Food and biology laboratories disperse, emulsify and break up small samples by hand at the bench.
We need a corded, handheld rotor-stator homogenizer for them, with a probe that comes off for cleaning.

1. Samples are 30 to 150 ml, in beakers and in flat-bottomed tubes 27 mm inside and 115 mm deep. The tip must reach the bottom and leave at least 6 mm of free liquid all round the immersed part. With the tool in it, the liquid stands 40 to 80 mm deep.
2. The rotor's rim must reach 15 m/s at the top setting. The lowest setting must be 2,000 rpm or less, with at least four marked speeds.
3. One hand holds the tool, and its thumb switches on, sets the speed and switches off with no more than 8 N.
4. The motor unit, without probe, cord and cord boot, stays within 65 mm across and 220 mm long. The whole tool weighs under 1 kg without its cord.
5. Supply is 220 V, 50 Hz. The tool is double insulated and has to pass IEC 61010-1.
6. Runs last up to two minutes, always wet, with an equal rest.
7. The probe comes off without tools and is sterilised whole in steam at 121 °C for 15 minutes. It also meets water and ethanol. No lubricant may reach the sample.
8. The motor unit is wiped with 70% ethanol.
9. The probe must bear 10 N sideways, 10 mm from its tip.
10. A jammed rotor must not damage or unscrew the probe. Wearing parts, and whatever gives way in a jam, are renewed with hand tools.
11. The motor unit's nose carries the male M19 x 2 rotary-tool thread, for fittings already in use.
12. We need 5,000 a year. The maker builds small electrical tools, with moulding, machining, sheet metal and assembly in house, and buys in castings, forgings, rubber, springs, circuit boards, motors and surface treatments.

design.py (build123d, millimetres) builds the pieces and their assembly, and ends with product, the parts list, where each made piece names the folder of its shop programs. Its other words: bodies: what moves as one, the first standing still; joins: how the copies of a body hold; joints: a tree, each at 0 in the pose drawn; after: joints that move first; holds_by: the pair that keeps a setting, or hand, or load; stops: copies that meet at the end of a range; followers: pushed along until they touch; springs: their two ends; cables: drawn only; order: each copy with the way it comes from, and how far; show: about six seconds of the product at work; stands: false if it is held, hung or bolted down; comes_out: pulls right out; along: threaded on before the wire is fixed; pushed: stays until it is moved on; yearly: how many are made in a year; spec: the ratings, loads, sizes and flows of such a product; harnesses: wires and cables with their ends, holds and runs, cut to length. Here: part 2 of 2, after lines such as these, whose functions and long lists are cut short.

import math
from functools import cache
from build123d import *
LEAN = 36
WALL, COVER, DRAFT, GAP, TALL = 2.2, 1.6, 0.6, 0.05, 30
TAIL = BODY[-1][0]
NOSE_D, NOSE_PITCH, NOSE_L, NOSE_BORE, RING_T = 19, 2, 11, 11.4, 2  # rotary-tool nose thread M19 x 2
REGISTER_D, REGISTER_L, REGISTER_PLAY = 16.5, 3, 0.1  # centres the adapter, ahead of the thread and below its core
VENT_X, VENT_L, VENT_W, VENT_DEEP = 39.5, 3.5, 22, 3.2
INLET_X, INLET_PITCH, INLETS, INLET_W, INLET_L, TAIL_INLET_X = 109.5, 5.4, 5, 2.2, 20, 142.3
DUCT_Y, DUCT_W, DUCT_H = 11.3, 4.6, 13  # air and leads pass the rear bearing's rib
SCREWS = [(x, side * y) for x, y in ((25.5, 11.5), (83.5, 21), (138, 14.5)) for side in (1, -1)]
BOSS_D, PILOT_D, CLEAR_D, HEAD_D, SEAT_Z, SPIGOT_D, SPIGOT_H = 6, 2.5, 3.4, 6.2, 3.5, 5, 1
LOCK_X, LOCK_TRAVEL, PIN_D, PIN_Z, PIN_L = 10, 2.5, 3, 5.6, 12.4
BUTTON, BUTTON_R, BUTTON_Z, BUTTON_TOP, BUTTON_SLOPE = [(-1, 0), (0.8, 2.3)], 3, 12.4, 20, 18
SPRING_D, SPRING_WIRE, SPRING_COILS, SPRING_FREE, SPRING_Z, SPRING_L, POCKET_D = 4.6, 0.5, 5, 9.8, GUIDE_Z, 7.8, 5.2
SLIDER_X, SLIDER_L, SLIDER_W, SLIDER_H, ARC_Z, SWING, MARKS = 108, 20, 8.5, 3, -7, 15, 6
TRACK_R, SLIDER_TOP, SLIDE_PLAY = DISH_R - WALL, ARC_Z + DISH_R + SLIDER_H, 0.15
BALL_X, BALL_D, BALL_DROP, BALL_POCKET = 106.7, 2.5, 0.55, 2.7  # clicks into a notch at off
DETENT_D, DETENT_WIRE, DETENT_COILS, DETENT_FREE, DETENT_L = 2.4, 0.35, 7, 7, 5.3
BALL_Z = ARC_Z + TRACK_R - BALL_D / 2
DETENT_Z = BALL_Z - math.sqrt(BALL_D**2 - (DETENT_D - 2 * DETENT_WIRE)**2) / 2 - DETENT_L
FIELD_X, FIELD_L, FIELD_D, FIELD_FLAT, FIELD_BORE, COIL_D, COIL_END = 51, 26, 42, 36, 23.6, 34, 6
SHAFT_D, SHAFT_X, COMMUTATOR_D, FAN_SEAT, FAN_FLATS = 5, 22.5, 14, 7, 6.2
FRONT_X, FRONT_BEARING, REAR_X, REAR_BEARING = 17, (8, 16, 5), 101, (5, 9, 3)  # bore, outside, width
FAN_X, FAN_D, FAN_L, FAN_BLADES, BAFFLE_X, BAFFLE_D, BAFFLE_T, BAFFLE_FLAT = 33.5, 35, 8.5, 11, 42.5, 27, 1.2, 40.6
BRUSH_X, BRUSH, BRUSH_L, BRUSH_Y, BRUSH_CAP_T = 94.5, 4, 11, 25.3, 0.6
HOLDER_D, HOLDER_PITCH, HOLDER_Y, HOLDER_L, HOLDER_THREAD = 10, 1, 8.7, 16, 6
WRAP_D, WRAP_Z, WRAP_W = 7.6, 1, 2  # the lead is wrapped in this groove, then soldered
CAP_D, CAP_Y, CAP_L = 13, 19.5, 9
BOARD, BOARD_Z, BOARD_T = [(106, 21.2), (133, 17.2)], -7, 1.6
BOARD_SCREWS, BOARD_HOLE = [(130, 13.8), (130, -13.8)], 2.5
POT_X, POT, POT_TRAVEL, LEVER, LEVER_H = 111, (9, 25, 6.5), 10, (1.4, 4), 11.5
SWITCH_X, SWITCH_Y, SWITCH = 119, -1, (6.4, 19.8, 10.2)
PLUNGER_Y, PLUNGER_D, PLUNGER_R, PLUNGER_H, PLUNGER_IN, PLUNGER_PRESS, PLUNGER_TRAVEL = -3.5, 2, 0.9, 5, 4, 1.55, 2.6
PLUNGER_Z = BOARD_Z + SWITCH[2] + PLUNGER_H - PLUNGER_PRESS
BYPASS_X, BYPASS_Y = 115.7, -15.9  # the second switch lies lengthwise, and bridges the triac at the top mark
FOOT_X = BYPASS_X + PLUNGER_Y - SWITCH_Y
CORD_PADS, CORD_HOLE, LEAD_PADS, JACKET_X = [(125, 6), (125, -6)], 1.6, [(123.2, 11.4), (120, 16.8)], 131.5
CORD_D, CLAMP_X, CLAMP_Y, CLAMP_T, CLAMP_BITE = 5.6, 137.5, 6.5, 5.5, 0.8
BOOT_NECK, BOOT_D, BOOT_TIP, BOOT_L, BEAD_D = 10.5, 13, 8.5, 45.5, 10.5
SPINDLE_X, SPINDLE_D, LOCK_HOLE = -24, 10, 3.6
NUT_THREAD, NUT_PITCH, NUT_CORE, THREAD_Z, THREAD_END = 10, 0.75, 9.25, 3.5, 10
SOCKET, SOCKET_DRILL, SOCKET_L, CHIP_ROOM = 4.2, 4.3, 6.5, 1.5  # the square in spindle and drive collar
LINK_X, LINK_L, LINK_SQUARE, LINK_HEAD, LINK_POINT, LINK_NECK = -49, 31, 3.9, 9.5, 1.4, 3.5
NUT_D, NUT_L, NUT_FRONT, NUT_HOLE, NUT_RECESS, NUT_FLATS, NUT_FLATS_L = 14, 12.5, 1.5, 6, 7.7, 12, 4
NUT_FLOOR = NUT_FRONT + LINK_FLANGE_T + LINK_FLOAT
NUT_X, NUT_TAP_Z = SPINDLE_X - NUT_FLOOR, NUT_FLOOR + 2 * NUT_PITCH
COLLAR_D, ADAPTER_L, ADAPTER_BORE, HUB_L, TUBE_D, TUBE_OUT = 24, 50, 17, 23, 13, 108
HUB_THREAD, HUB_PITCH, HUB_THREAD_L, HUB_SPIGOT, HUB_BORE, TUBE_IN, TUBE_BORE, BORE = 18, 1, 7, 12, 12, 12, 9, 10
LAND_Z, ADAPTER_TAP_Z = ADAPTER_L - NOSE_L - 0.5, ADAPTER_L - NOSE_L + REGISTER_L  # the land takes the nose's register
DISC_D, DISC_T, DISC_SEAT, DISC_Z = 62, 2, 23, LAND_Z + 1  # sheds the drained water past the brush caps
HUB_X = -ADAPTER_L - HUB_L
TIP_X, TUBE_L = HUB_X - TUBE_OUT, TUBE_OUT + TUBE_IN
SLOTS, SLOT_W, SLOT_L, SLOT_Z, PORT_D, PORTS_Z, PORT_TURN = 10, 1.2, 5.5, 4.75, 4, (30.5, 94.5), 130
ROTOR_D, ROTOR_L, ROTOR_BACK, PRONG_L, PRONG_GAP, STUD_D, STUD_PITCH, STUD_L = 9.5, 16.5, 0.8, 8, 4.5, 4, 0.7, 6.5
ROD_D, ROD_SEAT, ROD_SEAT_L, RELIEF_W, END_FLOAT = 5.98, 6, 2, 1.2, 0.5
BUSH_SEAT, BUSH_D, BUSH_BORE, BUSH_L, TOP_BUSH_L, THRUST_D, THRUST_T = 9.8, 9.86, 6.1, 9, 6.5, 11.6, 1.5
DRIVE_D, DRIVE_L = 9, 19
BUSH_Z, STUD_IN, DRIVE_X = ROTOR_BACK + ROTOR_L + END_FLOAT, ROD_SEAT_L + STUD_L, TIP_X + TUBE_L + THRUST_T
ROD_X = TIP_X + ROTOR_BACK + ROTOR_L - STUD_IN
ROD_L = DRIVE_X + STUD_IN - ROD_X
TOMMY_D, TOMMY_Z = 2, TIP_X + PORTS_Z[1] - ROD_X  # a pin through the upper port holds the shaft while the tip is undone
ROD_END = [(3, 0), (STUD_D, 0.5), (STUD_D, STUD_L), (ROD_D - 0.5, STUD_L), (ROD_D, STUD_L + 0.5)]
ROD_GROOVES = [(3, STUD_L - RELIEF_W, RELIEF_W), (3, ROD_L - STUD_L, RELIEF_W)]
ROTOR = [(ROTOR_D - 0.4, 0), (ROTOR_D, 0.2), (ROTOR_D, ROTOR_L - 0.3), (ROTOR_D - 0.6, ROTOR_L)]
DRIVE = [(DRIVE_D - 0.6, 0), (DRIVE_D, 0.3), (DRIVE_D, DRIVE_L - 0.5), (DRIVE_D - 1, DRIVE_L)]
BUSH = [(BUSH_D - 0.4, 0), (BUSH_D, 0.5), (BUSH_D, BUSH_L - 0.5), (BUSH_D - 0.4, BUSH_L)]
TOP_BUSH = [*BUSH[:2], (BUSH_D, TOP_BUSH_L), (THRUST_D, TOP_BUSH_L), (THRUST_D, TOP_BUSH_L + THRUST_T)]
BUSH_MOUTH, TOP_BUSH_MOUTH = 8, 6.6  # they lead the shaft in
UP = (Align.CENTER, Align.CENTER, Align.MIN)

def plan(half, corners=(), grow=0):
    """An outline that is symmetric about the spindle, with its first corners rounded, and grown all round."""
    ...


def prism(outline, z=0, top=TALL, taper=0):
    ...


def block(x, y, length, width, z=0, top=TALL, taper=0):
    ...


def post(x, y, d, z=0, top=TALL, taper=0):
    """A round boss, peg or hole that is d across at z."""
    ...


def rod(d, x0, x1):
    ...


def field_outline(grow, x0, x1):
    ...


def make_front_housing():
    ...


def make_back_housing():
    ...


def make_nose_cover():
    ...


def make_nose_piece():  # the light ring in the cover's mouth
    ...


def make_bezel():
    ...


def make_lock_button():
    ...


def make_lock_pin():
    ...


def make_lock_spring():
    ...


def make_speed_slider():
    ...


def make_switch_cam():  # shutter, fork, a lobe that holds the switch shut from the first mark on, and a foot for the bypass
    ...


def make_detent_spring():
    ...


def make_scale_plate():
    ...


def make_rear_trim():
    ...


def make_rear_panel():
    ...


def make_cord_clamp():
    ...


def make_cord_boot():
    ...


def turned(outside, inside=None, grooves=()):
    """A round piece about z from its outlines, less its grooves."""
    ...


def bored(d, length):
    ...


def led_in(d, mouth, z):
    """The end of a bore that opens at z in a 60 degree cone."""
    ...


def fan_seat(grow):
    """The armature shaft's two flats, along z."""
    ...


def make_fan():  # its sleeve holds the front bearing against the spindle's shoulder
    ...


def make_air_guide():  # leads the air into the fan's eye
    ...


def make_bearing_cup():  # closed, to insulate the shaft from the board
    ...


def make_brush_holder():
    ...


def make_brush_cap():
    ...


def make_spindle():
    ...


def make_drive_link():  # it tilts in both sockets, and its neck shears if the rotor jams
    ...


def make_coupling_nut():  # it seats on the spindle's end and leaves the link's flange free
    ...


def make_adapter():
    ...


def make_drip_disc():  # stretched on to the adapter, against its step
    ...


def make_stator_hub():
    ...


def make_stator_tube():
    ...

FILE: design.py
def make_rotor_shaft():
    with BuildPart() as shaft:
        add(turned(ROD_END + [(d, ROD_L - z) for d, z in ROD_END[::-1]], grooves=ROD_GROOVES))
        with Locations((0, 0, TOMMY_Z)):
            Cylinder(TOMMY_D / 2, ROD_D + 2, rotation=(0, 90, 0), mode=Mode.SUBTRACT)
    return shaft.part


def make_rotor_tip():
    seat = ROTOR_L - ROD_SEAT_L
    with BuildPart() as tip:
        add(turned(ROTOR, [*bored(STUD_D, seat), (ROD_SEAT, seat), (ROD_SEAT, ROTOR_L)]))
        Box(ROTOR_D + 1, PRONG_GAP, PRONG_L, align=UP, mode=Mode.SUBTRACT)  # leaves two prongs with sharp shearing edges
    return tip.part


def make_drive_collar():  # the rotor hangs by it on the upper bush's flange
    with BuildPart() as collar:
        add(turned(DRIVE, [*bored(ROD_SEAT, ROD_SEAT_L), (STUD_D, ROD_SEAT_L), (STUD_D, STUD_IN), (SOCKET_DRILL, STUD_IN), (SOCKET_DRILL, DRIVE_L)]))
        add(block(0, 0, SOCKET, SOCKET, STUD_IN + CHIP_ROOM), mode=Mode.SUBTRACT)
    return collar.part


def make_bush():
    return turned(BUSH, [(BUSH_BORE, 0), *led_in(BUSH_BORE, BUSH_MOUTH, BUSH_L)])


def make_upper_bush():
    return turned(TOP_BUSH, [(BUSH_BORE, 0), *led_in(BUSH_BORE, TOP_BUSH_MOUTH, TOP_BUSH_L + THRUST_T)])


def make_board():
    with BuildPart() as board:
        add(prism(plan(BOARD), 0, BOARD_T))
        add([post(x, y, BOARD_HOLE) for x, y in BOARD_SCREWS] + [post(x, y, CORD_HOLE) for x, y in CORD_PADS], mode=Mode.SUBTRACT)
    return board.part


# Bought parts
def make_motor_field():
    end = FIELD_X + FIELD_L
    with BuildPart() as field:
        add(field_outline(0, FIELD_X, end))
        add([rod(FIELD_BORE, FIELD_X, end), rod(COIL_D, FIELD_X, end) - block(FIELD_X, 0, 99, 14, -TALL)], mode=Mode.SUBTRACT)
    return field.part


def make_motor_coil():
    with BuildPart() as coil:
        add(rod(COIL_D, FIELD_X - COIL_END, FIELD_X + FIELD_L + COIL_END) - rod(FIELD_BORE + 2, 0, TAIL))
        split(bisect_by=Plane.XY.offset(5))
        add(block(FIELD_X + FIELD_L / 2, 0, FIELD_L, 14), mode=Mode.SUBTRACT)
    return coil.part


def make_motor_armature():
    with BuildPart() as armature:
        add(fan_seat(0).rotate(Axis.Y, 90).moved(Pos(FAN_X, 0)))
        add([rod(SHAFT_D, SHAFT_X, REAR_X + REAR_BEARING[2]), rod(FAN_SEAT + 1, FAN_X + FAN_L, BRUSH_X), rod(6, BRUSH_X, REAR_X), rod(COMMUTATOR_D, BRUSH_X - 9, BRUSH_X + 2.5),
             rod(FIELD_BORE - 3, FIELD_X - COIL_END, FIELD_X + FIELD_L + 9), rod(FIELD_BORE - 0.8, FIELD_X, FIELD_X + FIELD_L)])
    return armature.part


def race(bore, outside):
    return round(bore + 0.32 * (outside - bore), 1)


def make_inner_ring(bore, outside, width):
    return turned(bored(race(bore, outside), width), bored(bore, width))


def make_outer_ring(bore, outside, width):
    return turned(bored(outside, width), bored(race(bore, outside) + 0.1, width))


def make_brush():
    with BuildPart() as carbon:
        add(block(0, 0, BRUSH, BRUSH, 6.7, 6.7 + BRUSH_L))
        Cylinder(COMMUTATOR_D / 2, 2 * BRUSH, rotation=(90, 0, 0), mode=Mode.SUBTRACT)
    return carbon.part


def make_brush_spring():
    with BuildPart() as spring:
        add(post(0, 0, 3.4, 6.7 + BRUSH_L, BRUSH_Y - BRUSH_CAP_T))
        add(post(0, 0, 2.6), mode=Mode.SUBTRACT)
        add(block(0, 0, 5.5, 5.5, BRUSH_Y - BRUSH_CAP_T, BRUSH_Y))
    return spring.part


def make_potentiometer():
    with BuildPart() as body:
        Box(*POT, align=UP)
        add(block(0, 0, LEVER[0] + 0.1, LEVER[1] + POT_TRAVEL + 0.4, 2), mode=Mode.SUBTRACT)
    return body.part


def make_potentiometer_lever():
    return Part() + block(0, 0, *LEVER, 2, POT[2] + LEVER_H)


def make_microswitch():
    with BuildPart() as case:
        Box(*SWITCH, align=UP)
        add(post(0, PLUNGER_Y - SWITCH_Y, PLUNGER_D + 0.1, SWITCH[2] - PLUNGER_IN - PLUNGER_TRAVEL), mode=Mode.SUBTRACT)
    return case.part


def make_microswitch_plunger():
    with BuildPart() as plunger:
        add(post(0, 0, PLUNGER_D, -PLUNGER_H - PLUNGER_IN, 0))
        fillet(plunger.edges().sort_by(Axis.Z)[-1], PLUNGER_R)
    return plunger.part


def make_screw(d, length, head, high):
    return turned([(0.2 * d, -length), (d, 0.8 * d - length), (d, 0), (head, 0), (head, 0.6 * high), (0.65 * head, high)])


SIN, COS = math.sin(math.radians(LEAN)), math.cos(math.radians(LEAN))
POSE = Plane((0, 0, TUBE_D / 2 * SIN - TIP_X * COS), x_dir=(SIN, 0, COS), z_dir=(0, -1, 0)).location


def at(x, y=0, z=0):
    return list((POSE * Pos(x, y, z)).position)


def way(x, y=0, z=0):
    return list(Vector(at(x, y, z)) - Vector(at(0)))


def on_axis(x, turn=0):
    return POSE * Pos(x, 0, 0) * Rot(0, 90, 0) * Rot(0, 0, turn)


def on_brush(side, y=0):
    return POSE * Plane((BRUSH_X, side * y, 0), x_dir=(0, 0, 1), z_dir=(0, side, 0)).location


if __name__ == "__main__":
    screw, board_screw, coil = make_screw(2.9, 13, 5.5, 2.4), make_screw(2.2, 6.5, 4.2, 1.8), make_motor_coil()
    holder, brush, brush_spring, cap = make_brush_holder(), make_brush(), make_brush_spring(), make_brush_cap()
    switch, plunger = make_microswitch(), make_microswitch_plunger()
    assembly = Compound(children=[
        POSE * Rot(180, 0, 0) * make_back_housing(),  # Back housing-1
        POSE * make_front_housing(),  # Front housing-1
        *[POSE * Pos(x, y, -SEAT_Z) * Rot(180, 0, 0) * screw for x, y in SCREWS],  # Housing screw
        POSE * make_nose_cover(),  # Nose cover-1
        POSE * make_nose_piece(),  # Nose piece-1
        POSE * make_bezel(),  # Bezel-1
        POSE * Pos(LOCK_X, 0, BUTTON_Z) * make_lock_button(),  # Lock button-1
        POSE * Pos(LOCK_X, 0, PIN_Z) * make_lock_pin(),  # Lock pin-1
        POSE * Pos(LOCK_X, 0, SPRING_Z) * make_lock_spring(),  # Lock spring-1
        POSE * make_speed_slider(),  # Speed slider-1
        POSE * make_switch_cam(),  # Switch cam-1
        POSE * Pos(BALL_X, 0, DETENT_Z) * make_detent_spring(),  # Detent spring-1
        POSE * Pos(BALL_X, 0, BALL_Z) * Sphere(BALL_D / 2),  # Detent ball-1
        POSE * make_scale_plate(),  # Scale plate-1
        POSE * make_rear_trim(),  # Rear trim-1
        POSE * make_rear_panel(),  # Rear panel-1
        POSE * make_motor_field(),  # Motor field-1
        *[POSE * Rot(turn, 0, 0) * coil for turn in (0, 180)],  # Motor coil
        POSE * make_motor_armature(),  # Motor armature-1
        POSE * make_air_guide(),  # Air guide-1
        on_axis(FAN_X) * make_fan(),  # Fan-1
        on_axis(FRONT_X) * make_inner_ring(*FRONT_BEARING),  # Front bearing inner ring-1
        on_axis(FRONT_X) * make_outer_ring(*FRONT_BEARING),  # Front bearing outer ring-1
        on_axis(REAR_X) * make_inner_ring(*REAR_BEARING),  # Rear bearing inner ring-1
        on_axis(REAR_X) * make_outer_ring(*REAR_BEARING),  # Rear bearing outer ring-1
        on_axis(REAR_X) * make_bearing_cup(),  # Bearing cup-1
        *[on_brush(side, HOLDER_Y) * holder for side in (1, -1)],  # Brush holder
        *[on_brush(side) * brush for side in (1, -1)],  # Brush
        *[on_brush(side) * brush_spring for side in (1, -1)],  # Brush spring
        *[on_brush(side, CAP_Y) * cap for side in (1, -1)],  # Brush cap
        POSE * Pos(0, 0, BOARD_Z - BOARD_T) * make_board(),  # Board-1
        *[POSE * Pos(x, y, BOARD_Z) * board_screw for x, y in BOARD_SCREWS],  # Board screw
        POSE * Pos(POT_X, 0, BOARD_Z) * make_potentiometer(),  # Potentiometer-1
        POSE * Pos(POT_X, 0, BOARD_Z) * make_potentiometer_lever(),  # Potentiometer lever-1
        POSE * Pos(SWITCH_X, SWITCH_Y, BOARD_Z) * switch,  # Microswitch-1
        POSE * Pos(BYPASS_X, BYPASS_Y, BOARD_Z) * Rot(0, 0, -90) * switch,  # Microswitch-2
        POSE * Pos(SWITCH_X, PLUNGER_Y, PLUNGER_Z) * plunger,  # Microswitch plunger-1
        POSE * Pos(FOOT_X, BYPASS_Y, PLUNGER_Z + PLUNGER_PRESS) * plunger,  # Microswitch plunger-2
        on_axis(TAIL) * make_cord_boot(),  # Cord boot-1
        POSE * Pos(CLAMP_X, 0, 0) * make_cord_clamp(),  # Cord clamp-1
        *[POSE * Pos(CLAMP_X, y, CLAMP_T) * screw for y in (CLAMP_Y, -CLAMP_Y)],  # Clamp screw
        on_axis(SPINDLE_X) * make_spindle(),  # Spindle-1
        on_axis(LINK_X, 45) * make_drive_link(),  # Drive link-1
        on_axis(NUT_X) * make_coupling_nut(),  # Coupling nut-1
        on_axis(DRIVE_X) * make_drive_collar(),  # Drive collar-1
        on_axis(ROD_X) * make_rotor_shaft(),  # Rotor shaft-1
        on_axis(TIP_X + TUBE_L - TOP_BUSH_L) * make_upper_bush(),  # Upper bush-1
        on_axis(TIP_X + BUSH_Z) * make_bush(),  # Bush-1
        on_axis(TIP_X + ROTOR_BACK) * make_rotor_tip(),  # Rotor tip-1
        on_axis(-ADAPTER_L) * make_adapter(),  # Adapter-1
        on_axis(DISC_Z - ADAPTER_L) * make_drip_disc(),  # Drip disc-1
        on_axis(HUB_X) * make_stator_hub(),  # Stator hub-1
        on_axis(TIP_X, PORT_TURN) * make_stator_tube(),  # Stator tube-1
    ])


def thread(male, d, pitch, start, end, axis=(0, 0, 1)):
    return [{"male": male, "d": d, "pitch": pitch, "from": [start * a for a in axis], "to": [end * a for a in axis]}]


def made(name, material, finish, **more):
    return {name: {"folder": name.lower().replace(" ", "_"), "material": material, "finish": finish, **more}}


def bought(name, material, finish, grams, **more):
    return {"bought": name, "material": material, "finish": finish, "grams": grams, **more}


def put(copies, side, travel):
    return {"put": copies if isinstance(copies, list) else [copies], "from": side, "travel": travel}


def copies(name, count):
    return [f"{name}-{k + 1}" for k in range(count)]


BLUE, BLACK, GREY, POLISHED = "#0a5fd0 plastic", "#1c1c1e plastic", "#d9dbde plastic", "polished stainless steel"
NYLON, STEEL = "PA6-GF30 V0", "stainless steel 316L"
MOTOR = "universal motor set 220 V 120 W 35000 rpm, 42 x 26 field, double-insulated armature on a shaft of 5, with thermal fuse"
CARBON = "carbon brush 4 x 4, 11 long, on a pigtail spring with brass contact plate"
POTENTIOMETER = "slide potentiometer 10 mm, 1M linear, 250 V, insulated case and lever"
MICROSWITCH = "long-overtravel snap-action switch 19.8 x 6.4 x 10.2, 5 A 250 V, normally open, long plunger, trips at 1 of 2.6 mm, board pins"
MINIATURE = "ball bearing MR95ZZ 5 x 9 x 3"
NOSE_THREAD = thread(True, NOSE_D, NOSE_PITCH, REGISTER_L - NOSE_L, -0.5, (1, 0, 0))
CAP_THREAD = thread(False, HOLDER_D, HOLDER_PITCH, 0, BRUSH_Y - CAP_Y)
FORE, AFT, FRONT, BACK, LEFT, RIGHT = way(-1), way(1), way(0, 0, 1), way(0, 0, -1), way(0, 1), way(0, -1)
COIL_X, WRAP_Y, OFF, THUMB = FIELD_X + FIELD_L + COIL_END, HOLDER_Y + WRAP_Z + WRAP_W / 2, -SWING, at(SLIDER_X, 0, SLIDER_TOP)
ADAPTER_OFF, STATOR_OFF = 360 * (NOSE_L / NOSE_PITCH + 1), 360 * HUB_THREAD_L / HUB_PITCH
NUT_OFF = 360 * math.ceil((NUT_L - NUT_FLOOR) / NUT_PITCH + 1)
SLIDER_DRAG = ["Detent spring-1", ["Detent ball-1", "Front housing-1"], ["Switch cam-1", "Microswitch plunger-1"], "wiper friction"]
LEAD, AMPS = "AWG24 silicone", 0.6
SPANNER = at(NUT_X + NUT_FLATS_L / 2, NUT_FLATS / 2)  # the nut is turned by a spanner on its flats, not by the fingers


def act(name, joint, start, end, grip, where, hold, by, curve):
    move = {"joint": joint, "from": start, "to": end, "hold": hold} if joint else {"mate": "homogenizer"}
    return {"act": name, **move, "grip": grip, "at": where, "by": by, "curve": curve, "source": "worked"}


def run(speed, turned_to, **timing):
    return {"move": {"speed": speed, "spin": turned_to}, **timing}


def field_lead(number, pad, net, root, length, *points):
    """From a field coil over the brush holder and through the duct to the board, clear of the switch cam."""
    return {"name": f"Field lead {number}", "after": "Cord boot-1",
            "ends": {"coil": {"on": f"Motor coil-{number}", "by": "lead", "at": at(COIL_X, *root), "out": AFT},
                     "pad": {"board": "Board-1", "ref": pad}},
            "runs": [["coil", length, *[at(*point) for point in points], "pad"]], "wires": [[net, "coil.1", "pad.1", f"{LEAD} black", AMPS]]}


def brush_lead(number, side, holder):
    """From a field coil's other end to the groove of a brush holder."""
    return {"name": f"Brush lead {number}", "after": "Cord boot-1",
            "ends": {"coil": {"on": f"Motor coil-{number}", "by": "lead", "at": at(COIL_X, side * 9, -side * 11.5), "out": AFT},
                     "holder": {"on": f"Brush holder-{holder}", "by": "solder", "at": at(BRUSH_X, side * WRAP_Y, -side * WRAP_D / 2), "out": way(0, 0, -side)}},
            "runs": [["coil", 16.5, "holder"]], "wires": [[f"BRUSH{number}", "coil.1", "holder.1", f"{LEAD} red", AMPS]]}


product = {
    "name": "Handheld high-shear homogenizer", "yearly": 5000, "stands": False,
    "pieces": {
        **made("Back housing", NYLON, BLUE), **made("Front housing", NYLON, BLUE),
        **made("Nose cover", "ABS", BLACK), **made("Nose piece", "PA6-GF30", GREY, threads=NOSE_THREAD), **made("Bezel", "ABS", GREY),
        **made("Lock button", "ABS", BLUE), **made("Lock pin", "stainless steel 420", "stainless steel"),
        **made("Lock spring", "stainless steel 304", "stainless steel"),
        **made("Speed slider", "ABS V0", BLUE), **made("Switch cam", "ABS V0", BLUE), **made("Scale plate", "ABS", GREY),
        **made("Detent spring", "stainless steel 304", "stainless steel"), "Detent ball": {"bought": f"BALL {BALL_D}"},
        **made("Rear trim", "ABS", BLACK), **made("Rear panel", "ABS", BLUE),
        **made("Fan", "PA6-GF30", BLACK), **made("Air guide", "PA6 V0", BLACK), **made("Bearing cup", "silicone", "black rubber"),
        **made("Brush holder", "brass C360", "brass", threads=thread(True, HOLDER_D, HOLDER_PITCH, HOLDER_L - HOLDER_THREAD, HOLDER_L)),
        **made("Brush cap", NYLON, BLUE, threads=CAP_THREAD), **made("Board", "FR4", "green"),
        **made("Cord boot", "TPE", "#2a2f30 rubber"), **made("Cord clamp", NYLON, "white plastic"),
        **made("Spindle", "stainless steel 303", "stainless steel", threads=thread(True, NUT_THREAD, NUT_PITCH, THREAD_Z, THREAD_END)),
        **made("Drive link", "acetal (POM)", "white plastic"),
        **made("Coupling nut", "stainless steel 303", "stainless steel", threads=thread(False, NUT_THREAD, NUT_PITCH, NUT_TAP_Z, NUT_L)),
        **made("Drive collar", STEEL, "stainless steel", threads=thread(False, STUD_D, STUD_PITCH, ROD_SEAT_L, STUD_IN)),
        **made("Rotor shaft", STEEL, "stainless steel", threads=thread(True, STUD_D, STUD_PITCH, 0, STUD_L - RELIEF_W)
               + thread(True, STUD_D, STUD_PITCH, ROD_L - STUD_L + RELIEF_W, ROD_L)),
        **made("Rotor tip", STEEL, "stainless steel", threads=thread(False, STUD_D, STUD_PITCH, PRONG_L, ROTOR_L - ROD_SEAT_L)),
        **made("Bush", "PTFE", "white plastic"), **made("Upper bush", "PTFE", "white plastic"),
        **made("Adapter", "stainless steel 304", POLISHED, threads=thread(False, HUB_THREAD, HUB_PITCH, 0, HUB_THREAD_L + 0.5)
               + thread(False, NOSE_D, NOSE_PITCH, ADAPTER_TAP_Z, ADAPTER_L - 0.5)),
        **made("Drip disc", "silicone", "black rubber"),
        **made("Stator hub", STEEL, POLISHED, threads=thread(True, HUB_THREAD, HUB_PITCH, HUB_L + 2, HUB_L + HUB_THREAD_L)),
        **made("Stator tube", STEEL, POLISHED),
        "Housing screw": {"bought": "TAPPING 2.9x13"}, "Clamp screw": {"bought": "TAPPING 2.9x13"}, "Board screw": {"bought": "TAPPING 2.2x6.5"},
        "Front bearing inner ring": {"bought": "BEARING 688"}, "Front bearing outer ring": {"bought": "BEARING 688"},
        "Rear bearing inner ring": bought(MINIATURE, "steel", "steel", 0.25), "Rear bearing outer ring": bought(MINIATURE, "steel", "steel", 0.4),
        "Motor field": bought(MOTOR, "silicon steel", "grey steel", 108), "Motor coil": bought(MOTOR, "copper", "copper", 22),
        "Motor armature": bought(MOTOR, "steel", "steel", 115),
        "Brush": bought(CARBON, "carbon graphite", "black", 0.3), "Brush spring": bought(CARBON, "brass", "brass", 0.3, flexible=True),
        "Potentiometer": bought(POTENTIOMETER, "pbt", "black plastic", 3), "Potentiometer lever": bought(POTENTIOMETER, "pom", "black plastic", 0.2),
        "Microswitch": bought(MICROSWITCH, "pbt", "black plastic", 1.4), "Microswitch plunger": bought(MICROSWITCH, "pbt", "red plastic", 0.02)},
    "bodies": {
        "frame": ["Back housing-1"],  # the brushes slide in their holders as they wear
        "spindle": ["Motor armature-1", "Fan-1", "Spindle-1", "Drive link-1", "Front bearing inner ring-1", "Rear bearing inner ring-1"],
        "rotor": ["Rotor shaft-1", "Rotor tip-1", "Drive collar-1"], "nut": ["Coupling nut-1"], "adapter": ["Adapter-1", "Drip disc-1"],
        "stator": ["Stator hub-1", "Stator tube-1", "Bush-1", "Upper bush-1"], "lock": ["Lock button-1", "Lock pin-1"],
        "slider": ["Speed slider-1", "Switch cam-1"], "ball": ["Detent ball-1"], "lever": ["Potentiometer lever-1"],
        "plunger": ["Microswitch plunger-1"], "bypass plunger": ["Microswitch plunger-2"]},
    "joins": [
        ["Spindle-1", "Motor armature-1", "press"], ["Fan-1", "Motor armature-1", "press"],
        ["Bush-1", "Stator tube-1", "press"], ["Upper bush-1", "Stator tube-1", "press"],
        *[["Front bearing outer ring-1", half, "clamp"] for half in ("Front housing-1", "Back housing-1")],
        ["Front bearing inner ring-1", "Spindle-1", "press"],
        ["Rear bearing inner ring-1", "Motor armature-1", "press"],  # the bought shaft is ground to k5 there, and drawn at 5
        ["Bearing cup-1", "Rear bearing outer ring-1", "press"], ["Drip disc-1", "Adapter-1", "press"],
        ["Lock button-1", "Lock pin-1", "overmould"], ["Stator tube-1", "Stator hub-1", "weld"],  # TIG, all round
        ["Speed slider-1", "Switch cam-1", "snap"],  # the detent's spring keeps the barbs seated; pinching the prongs frees them
        *[[name, "Board-1", "solder"] for name in ("Potentiometer-1", *copies("Microswitch", 2))],
        ["Nose cover-1", "Front housing-1", "snap"], ["Nose cover-1", "Back housing-1", "snap"],  # the bezel, plugged through it, then locks it
        *[[name, "Front housing-1", "snap"] for name in ("Bezel-1", "Rear trim-1", "Rear panel-1")],
        ["Scale plate-1", "Front housing-1", "glue"]],  # a label plate in its pocket, on acrylic adhesive
    "joints": [
        {"name": "spin", "type": "hinge", "on": "frame", "moves": "spindle", "at": at(FRONT_X), "axis": FORE},
        {"name": "speed", "type": "hinge", "on": "frame", "moves": "slider", "at": at(SLIDER_X, 0, ARC_Z), "axis": AFT, "range": [OFF, -OFF],
         "holds_by": ["Detent ball-1", "Front housing-1"]},
        {"name": "detent", "type": "slide", "on": "slider", "moves": "ball", "at": at(BALL_X, 0, BALL_Z), "axis": FRONT, "range": [-0.1, BALL_DROP + 0.1]},
        {"name": "wiper", "type": "slide", "on": "frame", "moves": "lever", "at": at(POT_X, 0, BOARD_Z + POT[2]), "axis": RIGHT,
         "range": [-POT_TRAVEL / 2, POT_TRAVEL / 2]},
        {"name": "switch", "type": "slide", "on": "frame", "moves": "plunger", "at": at(SWITCH_X, PLUNGER_Y, PLUNGER_Z), "axis": BACK,
         "range": [-PLUNGER_PRESS, PLUNGER_TRAVEL - PLUNGER_PRESS]},
        {"name": "bypass", "type": "slide", "on": "frame", "moves": "bypass plunger", "at": at(FOOT_X, BYPASS_Y, PLUNGER_Z), "axis": BACK,
         "range": [0, PLUNGER_TRAVEL]},
        # The pin goes in only where the spindle's cross hole faces it, twice a turn
        {"name": "lock", "type": "slide", "on": "frame", "moves": "lock", "at": at(LOCK_X, 0, BUTTON_Z), "axis": BACK, "range": [0, LOCK_TRAVEL]},
        # Adapter and stator end off their threads; from there they are drawn straight off the link
        {"name": "adapter", "type": "screw", "on": "frame", "moves": "adapter", "at": at(0), "axis": FORE, "pitch": NOSE_PITCH,
         "range": [0, ADAPTER_OFF], "comes_out": True},
        {"name": "stator", "type": "screw", "on": "adapter", "moves": "stator", "at": at(-ADAPTER_L), "axis": FORE, "pitch": HUB_PITCH,
         "range": [0, STATOR_OFF], "comes_out": True},
        {"name": "nut", "type": "screw", "on": "spindle", "moves": "nut", "at": at(SPINDLE_X), "axis": FORE, "pitch": NUT_PITCH,
         "range": [0, NUT_OFF], "comes_out": True, "after": {"adapter": ADAPTER_OFF, "stator": STATOR_OFF, "lock": LOCK_TRAVEL}},
        # The rotor turns with the link's square, and slides off it as the probe is unscrewed
        {"name": "rotor", "type": "slide", "on": "spindle", "moves": "rotor", "at": at(DRIVE_X), "axis": FORE,
         "range": [0, (ADAPTER_OFF * NOSE_PITCH + STATOR_OFF * HUB_PITCH) / 360], "comes_out": True}],
    "stops": [
        {"joint": "speed", "at": OFF, "between": ["Speed slider-1", "Front housing-1"]},
        {"joint": "speed", "at": -OFF, "between": ["Speed slider-1", "Front housing-1"]},
        {"joint": "lock", "at": 0, "between": ["Lock button-1", "Bezel-1"]},
        {"joint": "lock", "at": LOCK_TRAVEL, "between": ["Lock button-1", "Front housing-1"]},
        {"joint": "adapter", "at": 0, "between": ["Adapter-1", "Nose piece-1"]},
        {"joint": "stator", "at": 0, "between": ["Stator hub-1", "Adapter-1"]},
        {"joint": "nut", "at": 0, "between": ["Coupling nut-1", "Spindle-1"]}],
    "followers": [{"joint": "switch", "between": ["Microswitch plunger-1", "Switch cam-1"], "toward": -1},
                  {"joint": "bypass", "between": ["Microswitch plunger-2", "Switch cam-1"], "toward": -1},
                  {"joint": "detent", "between": ["Detent ball-1", "Front housing-1"], "toward": 1},
                  {"joint": "wiper", "between": ["Potentiometer lever-1", "Switch cam-1"], "pushed": True},
                  {"joint": "rotor", "between": ["Drive collar-1", "Upper bush-1"], "toward": 1}],
    "springs": [{"copy": "Lock spring-1", "from": ["frame", at(LOCK_X, 0, SPRING_Z)], "to": ["lock", at(LOCK_X, 0, SPRING_Z + SPRING_L)]},
                {"copy": "Detent spring-1", "from": ["slider", at(BALL_X, 0, DETENT_Z)], "to": ["ball", at(BALL_X, 0, DETENT_Z + DETENT_L)]}],
    "harnesses": [
        {"name": "Cord", "after": "Cord boot-1",
         "ends": {"mains": {"by": "open", "at": at(TAIL + BOOT_L + 14, 4), "out": way(-0.9, -0.4)},  # it runs on 1.8 m to a moulded plug
                  "jacket": {"by": "strip", "at": at(JACKET_X), "along": FORE},
                  "live": {"board": "Board-1", "ref": "J1"}, "neutral": {"board": "Board-1", "ref": "J2"}},
         "holds": {"clamp": {"by": "Cord clamp-1", "at": at(CLAMP_X), "along": FORE, "after": "Cord clamp-1"}},
         "runs": [["mains", 69.2, at(TAIL + BOOT_L - 2), at(TAIL), "clamp", 5, "jacket"], ["jacket", 13, "live"], ["jacket", 13, "neutral"]],
         "cables": [{"kind": "2x0.75 mains cord", "d": CORD_D, "from": "mains", "to": "jacket",
                     "cores": [["L", "1", "1", "brown", AMPS], ["N", "2", "2", "blue", AMPS]]}],
         "wires": [["L", "jacket.1", "live.1", "0.75 mm2 brown", AMPS], ["N", "jacket.2", "neutral.1", "0.75 mm2 blue", AMPS]]},
        field_lead(1, "J4", "MOTOR", (DUCT_Y, 9), 50, (REAR_X + 1, DUCT_Y, 9), (POT_X, 15, 6)), brush_lead(1, -1, 2), brush_lead(2, 1, 1),
        field_lead(2, "J3", "SWITCHED", (13, -7.5), 60, (COIL_X + 4, 13, -2), (COIL_X + 4.5, 13, 4), (BRUSH_X, 12.7, 6.5), (REAR_X + 1, DUCT_Y, 5.5),
                   (POT_X, 11.5, 4), (SWITCH_X, 11.5, 3))],
    "order": [
        {"put": ["Back housing-1"]},
        {"group": "spindle", "steps": [{"put": ["Spindle-1"]}, put(["Front bearing inner ring-1", "Front bearing outer ring-1"], AFT, 20)]},
        {"group": "board", "steps": [
            {"put": ["Board-1"]}, put(["Potentiometer-1", "Potentiometer lever-1"], FRONT, 10),
            *[put([f"Microswitch-{k}", f"Microswitch plunger-{k}"], FRONT, 10) for k in (1, 2)]]},
        # Armature, fan and spindle are balanced as one. Motor, holders, board and cord are soldered on the bench and laid in together.
        {"group": "works", "steps": [
            {"put": ["Motor field-1", *copies("Motor coil", 2), "Motor armature-1"]}, put("Air guide-1", FORE, 30), put("Fan-1", FORE, 30), put("@spindle", FORE, 15),
            put(["Rear bearing inner ring-1", "Rear bearing outer ring-1"], AFT, 8), put("Bearing cup-1", AFT, 8), put("Nose piece-1", FORE, 45),
            put(copies("Brush holder", 2), FRONT, 30), put("@board", AFT, 20), put("Cord boot-1", AFT, 20)]},
        put("@works", FRONT, 50), put(copies("Board screw", 2), FRONT, 30),
        put("Cord clamp-1", FRONT, 15), put(copies("Clamp screw", 2), FRONT, 20),
        {"group": "cam", "steps": [{"put": ["Switch cam-1"]}, put("Detent spring-1", FRONT, 10), put("Detent ball-1", FRONT, 5)]},
        {"group": "front", "steps": [{"put": ["Front housing-1"]}, put("@cam", BACK, 25), put("Speed slider-1", FRONT, 15)]},
        put("@front", FRONT, 30), put(copies("Housing screw", len(SCREWS)), BACK, 35),
        put(["Brush-1", "Brush spring-1"], LEFT, 25), put("Brush cap-1", LEFT, 12),
        put(["Brush-2", "Brush spring-2"], RIGHT, 25), put("Brush cap-2", RIGHT, 12),
        put("Nose cover-1", FORE, 65), put("Lock spring-1", FRONT, 15),
        {"group": "button", "steps": [{"put": ["Lock pin-1"]}, put("Lock button-1", FRONT, 10)]},  # moulded round the pin
        put("@button", FRONT, 20), put("Bezel-1", FRONT, 18), put("Scale plate-1", FRONT, 8),
        put("Rear trim-1", FRONT, 20), put("Rear panel-1", FRONT, 20), put("Drive link-1", FORE, 10), put("Coupling nut-1", FORE, 40),
        {"group": "adapter", "steps": [{"put": ["Adapter-1"]}, put("Drip disc-1", AFT, 15)]},
        put("@adapter", FORE, 55),
        {"group": "rotor", "steps": [{"put": ["Rotor shaft-1"]}, put("Drive collar-1", AFT, 12)]},  # running tightens collar and tip
        {"group": "probe", "steps": [{"put": ["Stator hub-1"]}, put("Stator tube-1", FORE, 15), put("Bush-1", FORE, 30), put("Upper bush-1", AFT, 35),
                                     put("@rotor", AFT, 140), put("Rotor tip-1", FORE, 20)]},
        put("@probe", FORE, 15)],
    "show": [{"move": {"speed": OFF}, "seconds": 0.8}, {"move": {"lock": LOCK_TRAVEL}, "seconds": 0.5}, {"move": {"lock": 0}, "seconds": 0.5},
             run(0, 360, seconds=1.2), run(-OFF, 2880, seconds=2.2, steady=True), run(OFF, 3240, seconds=1)],
    "spec": {
        "volts": 220, "watts": 120, "rpm": 35000, "grams": 750, "ip": 20,
        "mates": [["Nose piece-1", "M19x2"]],  # the probe's other faces are the maker's own
        "wetted": ["Stator tube-1", "Rotor shaft-1", "Rotor tip-1", "Bush-1", "Upper bush-1", "Stator hub-1", "Drive collar-1"],
        "meets": ["water", "ethanol", "autoclave"], "range_c": [4, 121],  # the probe only
        "flows": [{"of": "air", "bar": 0.01, "in": at(INLET_X, 0, -20), "out": at(VENT_X, 0, 20), "bore": 2.5}],
        "loads": [{"joint": "spin", "newton_metres": 0.04}, {"joint": "lock", "newtons": 10}, {"joint": "speed", "newtons": 10},
                  {"on": "Stator tube-1", "newtons": 10, "way": LEFT, "at": at(TIP_X + 10)}],
        "acts": [
            act("lift", None, 0, 0, "Front housing-1", at(66, 0, 24), None, ["weight"], [[0, 7.2], [50, 7.2]]),
            act("slide on and up to top speed", "speed", OFF, -OFF, "Speed slider-1", THUMB, "Back housing-1", SLIDER_DRAG,
                [[OFF, 5], [OFF + 0.8, 5.5], [OFF + 2.5, 3.4], [OFF + 6, 3.2], [OFF + 9, 2.6], [-OFF - 6, 2.6], [-OFF, 3.2]]),
            act("slide off", "speed", -OFF, OFF, "Speed slider-1", THUMB, "Back housing-1", SLIDER_DRAG,
                [[-OFF, 2], [-OFF - 6, 2.6], [OFF + 9, 2.6], [OFF + 2.5, 2], [OFF + 1, -0.3], [OFF, -0.3]]),
            act("unscrew the probe", "stator", 0, STATOR_OFF, "Stator hub-1", at(HUB_X + 13, 0, COLLAR_D / 2), "Adapter-1",
                [["Stator hub-1", "Adapter-1"]], [[0, 600], [10, 20], [STATOR_OFF, 10]]),
            act("unscrew the adapter", "adapter", 0, ADAPTER_OFF, "Adapter-1", at(-25, 0, COLLAR_D / 2), "Back housing-1",
                [["Adapter-1", "Nose piece-1"]], [[0, 900], [20, 50], [ADAPTER_OFF, 20]]),
            act("press the spindle lock", "lock", 0, LOCK_TRAVEL, "Lock button-1", at(LOCK_X, 0, BUTTON_TOP), "Back housing-1",
                ["Lock spring-1"], [[0, 3.2], [LOCK_TRAVEL, 7.1]]),
            act("unscrew the coupling nut to renew the link", "nut", 0, NUT_OFF, "Coupling nut-1", SPANNER, "Back housing-1",
                [["Coupling nut-1", "Spindle-1"]], [[0, 500], [10, 10], [NUT_OFF, 5]]),
            act("tighten the coupling nut", "nut", NUT_OFF, 0, "Coupling nut-1", SPANNER, "Back housing-1",
                [["Coupling nut-1", "Spindle-1"]], [[NUT_OFF, 5], [10, 10], [0, 700]]),
            act("screw on the adapter", "adapter", ADAPTER_OFF, 0, "Adapter-1", at(-25, 0, COLLAR_D / 2), "Back housing-1",
                [["Adapter-1", "Nose piece-1"]], [[ADAPTER_OFF, 20], [20, 50], [0, 1500]]),
            act("screw in the probe", "stator", STATOR_OFF, 0, "Stator hub-1", at(HUB_X + 13, 0, COLLAR_D / 2), "Adapter-1",
                [["Stator hub-1", "Adapter-1"]], [[STATOR_OFF, 10], [10, 20], [0, 1000]])]},
}
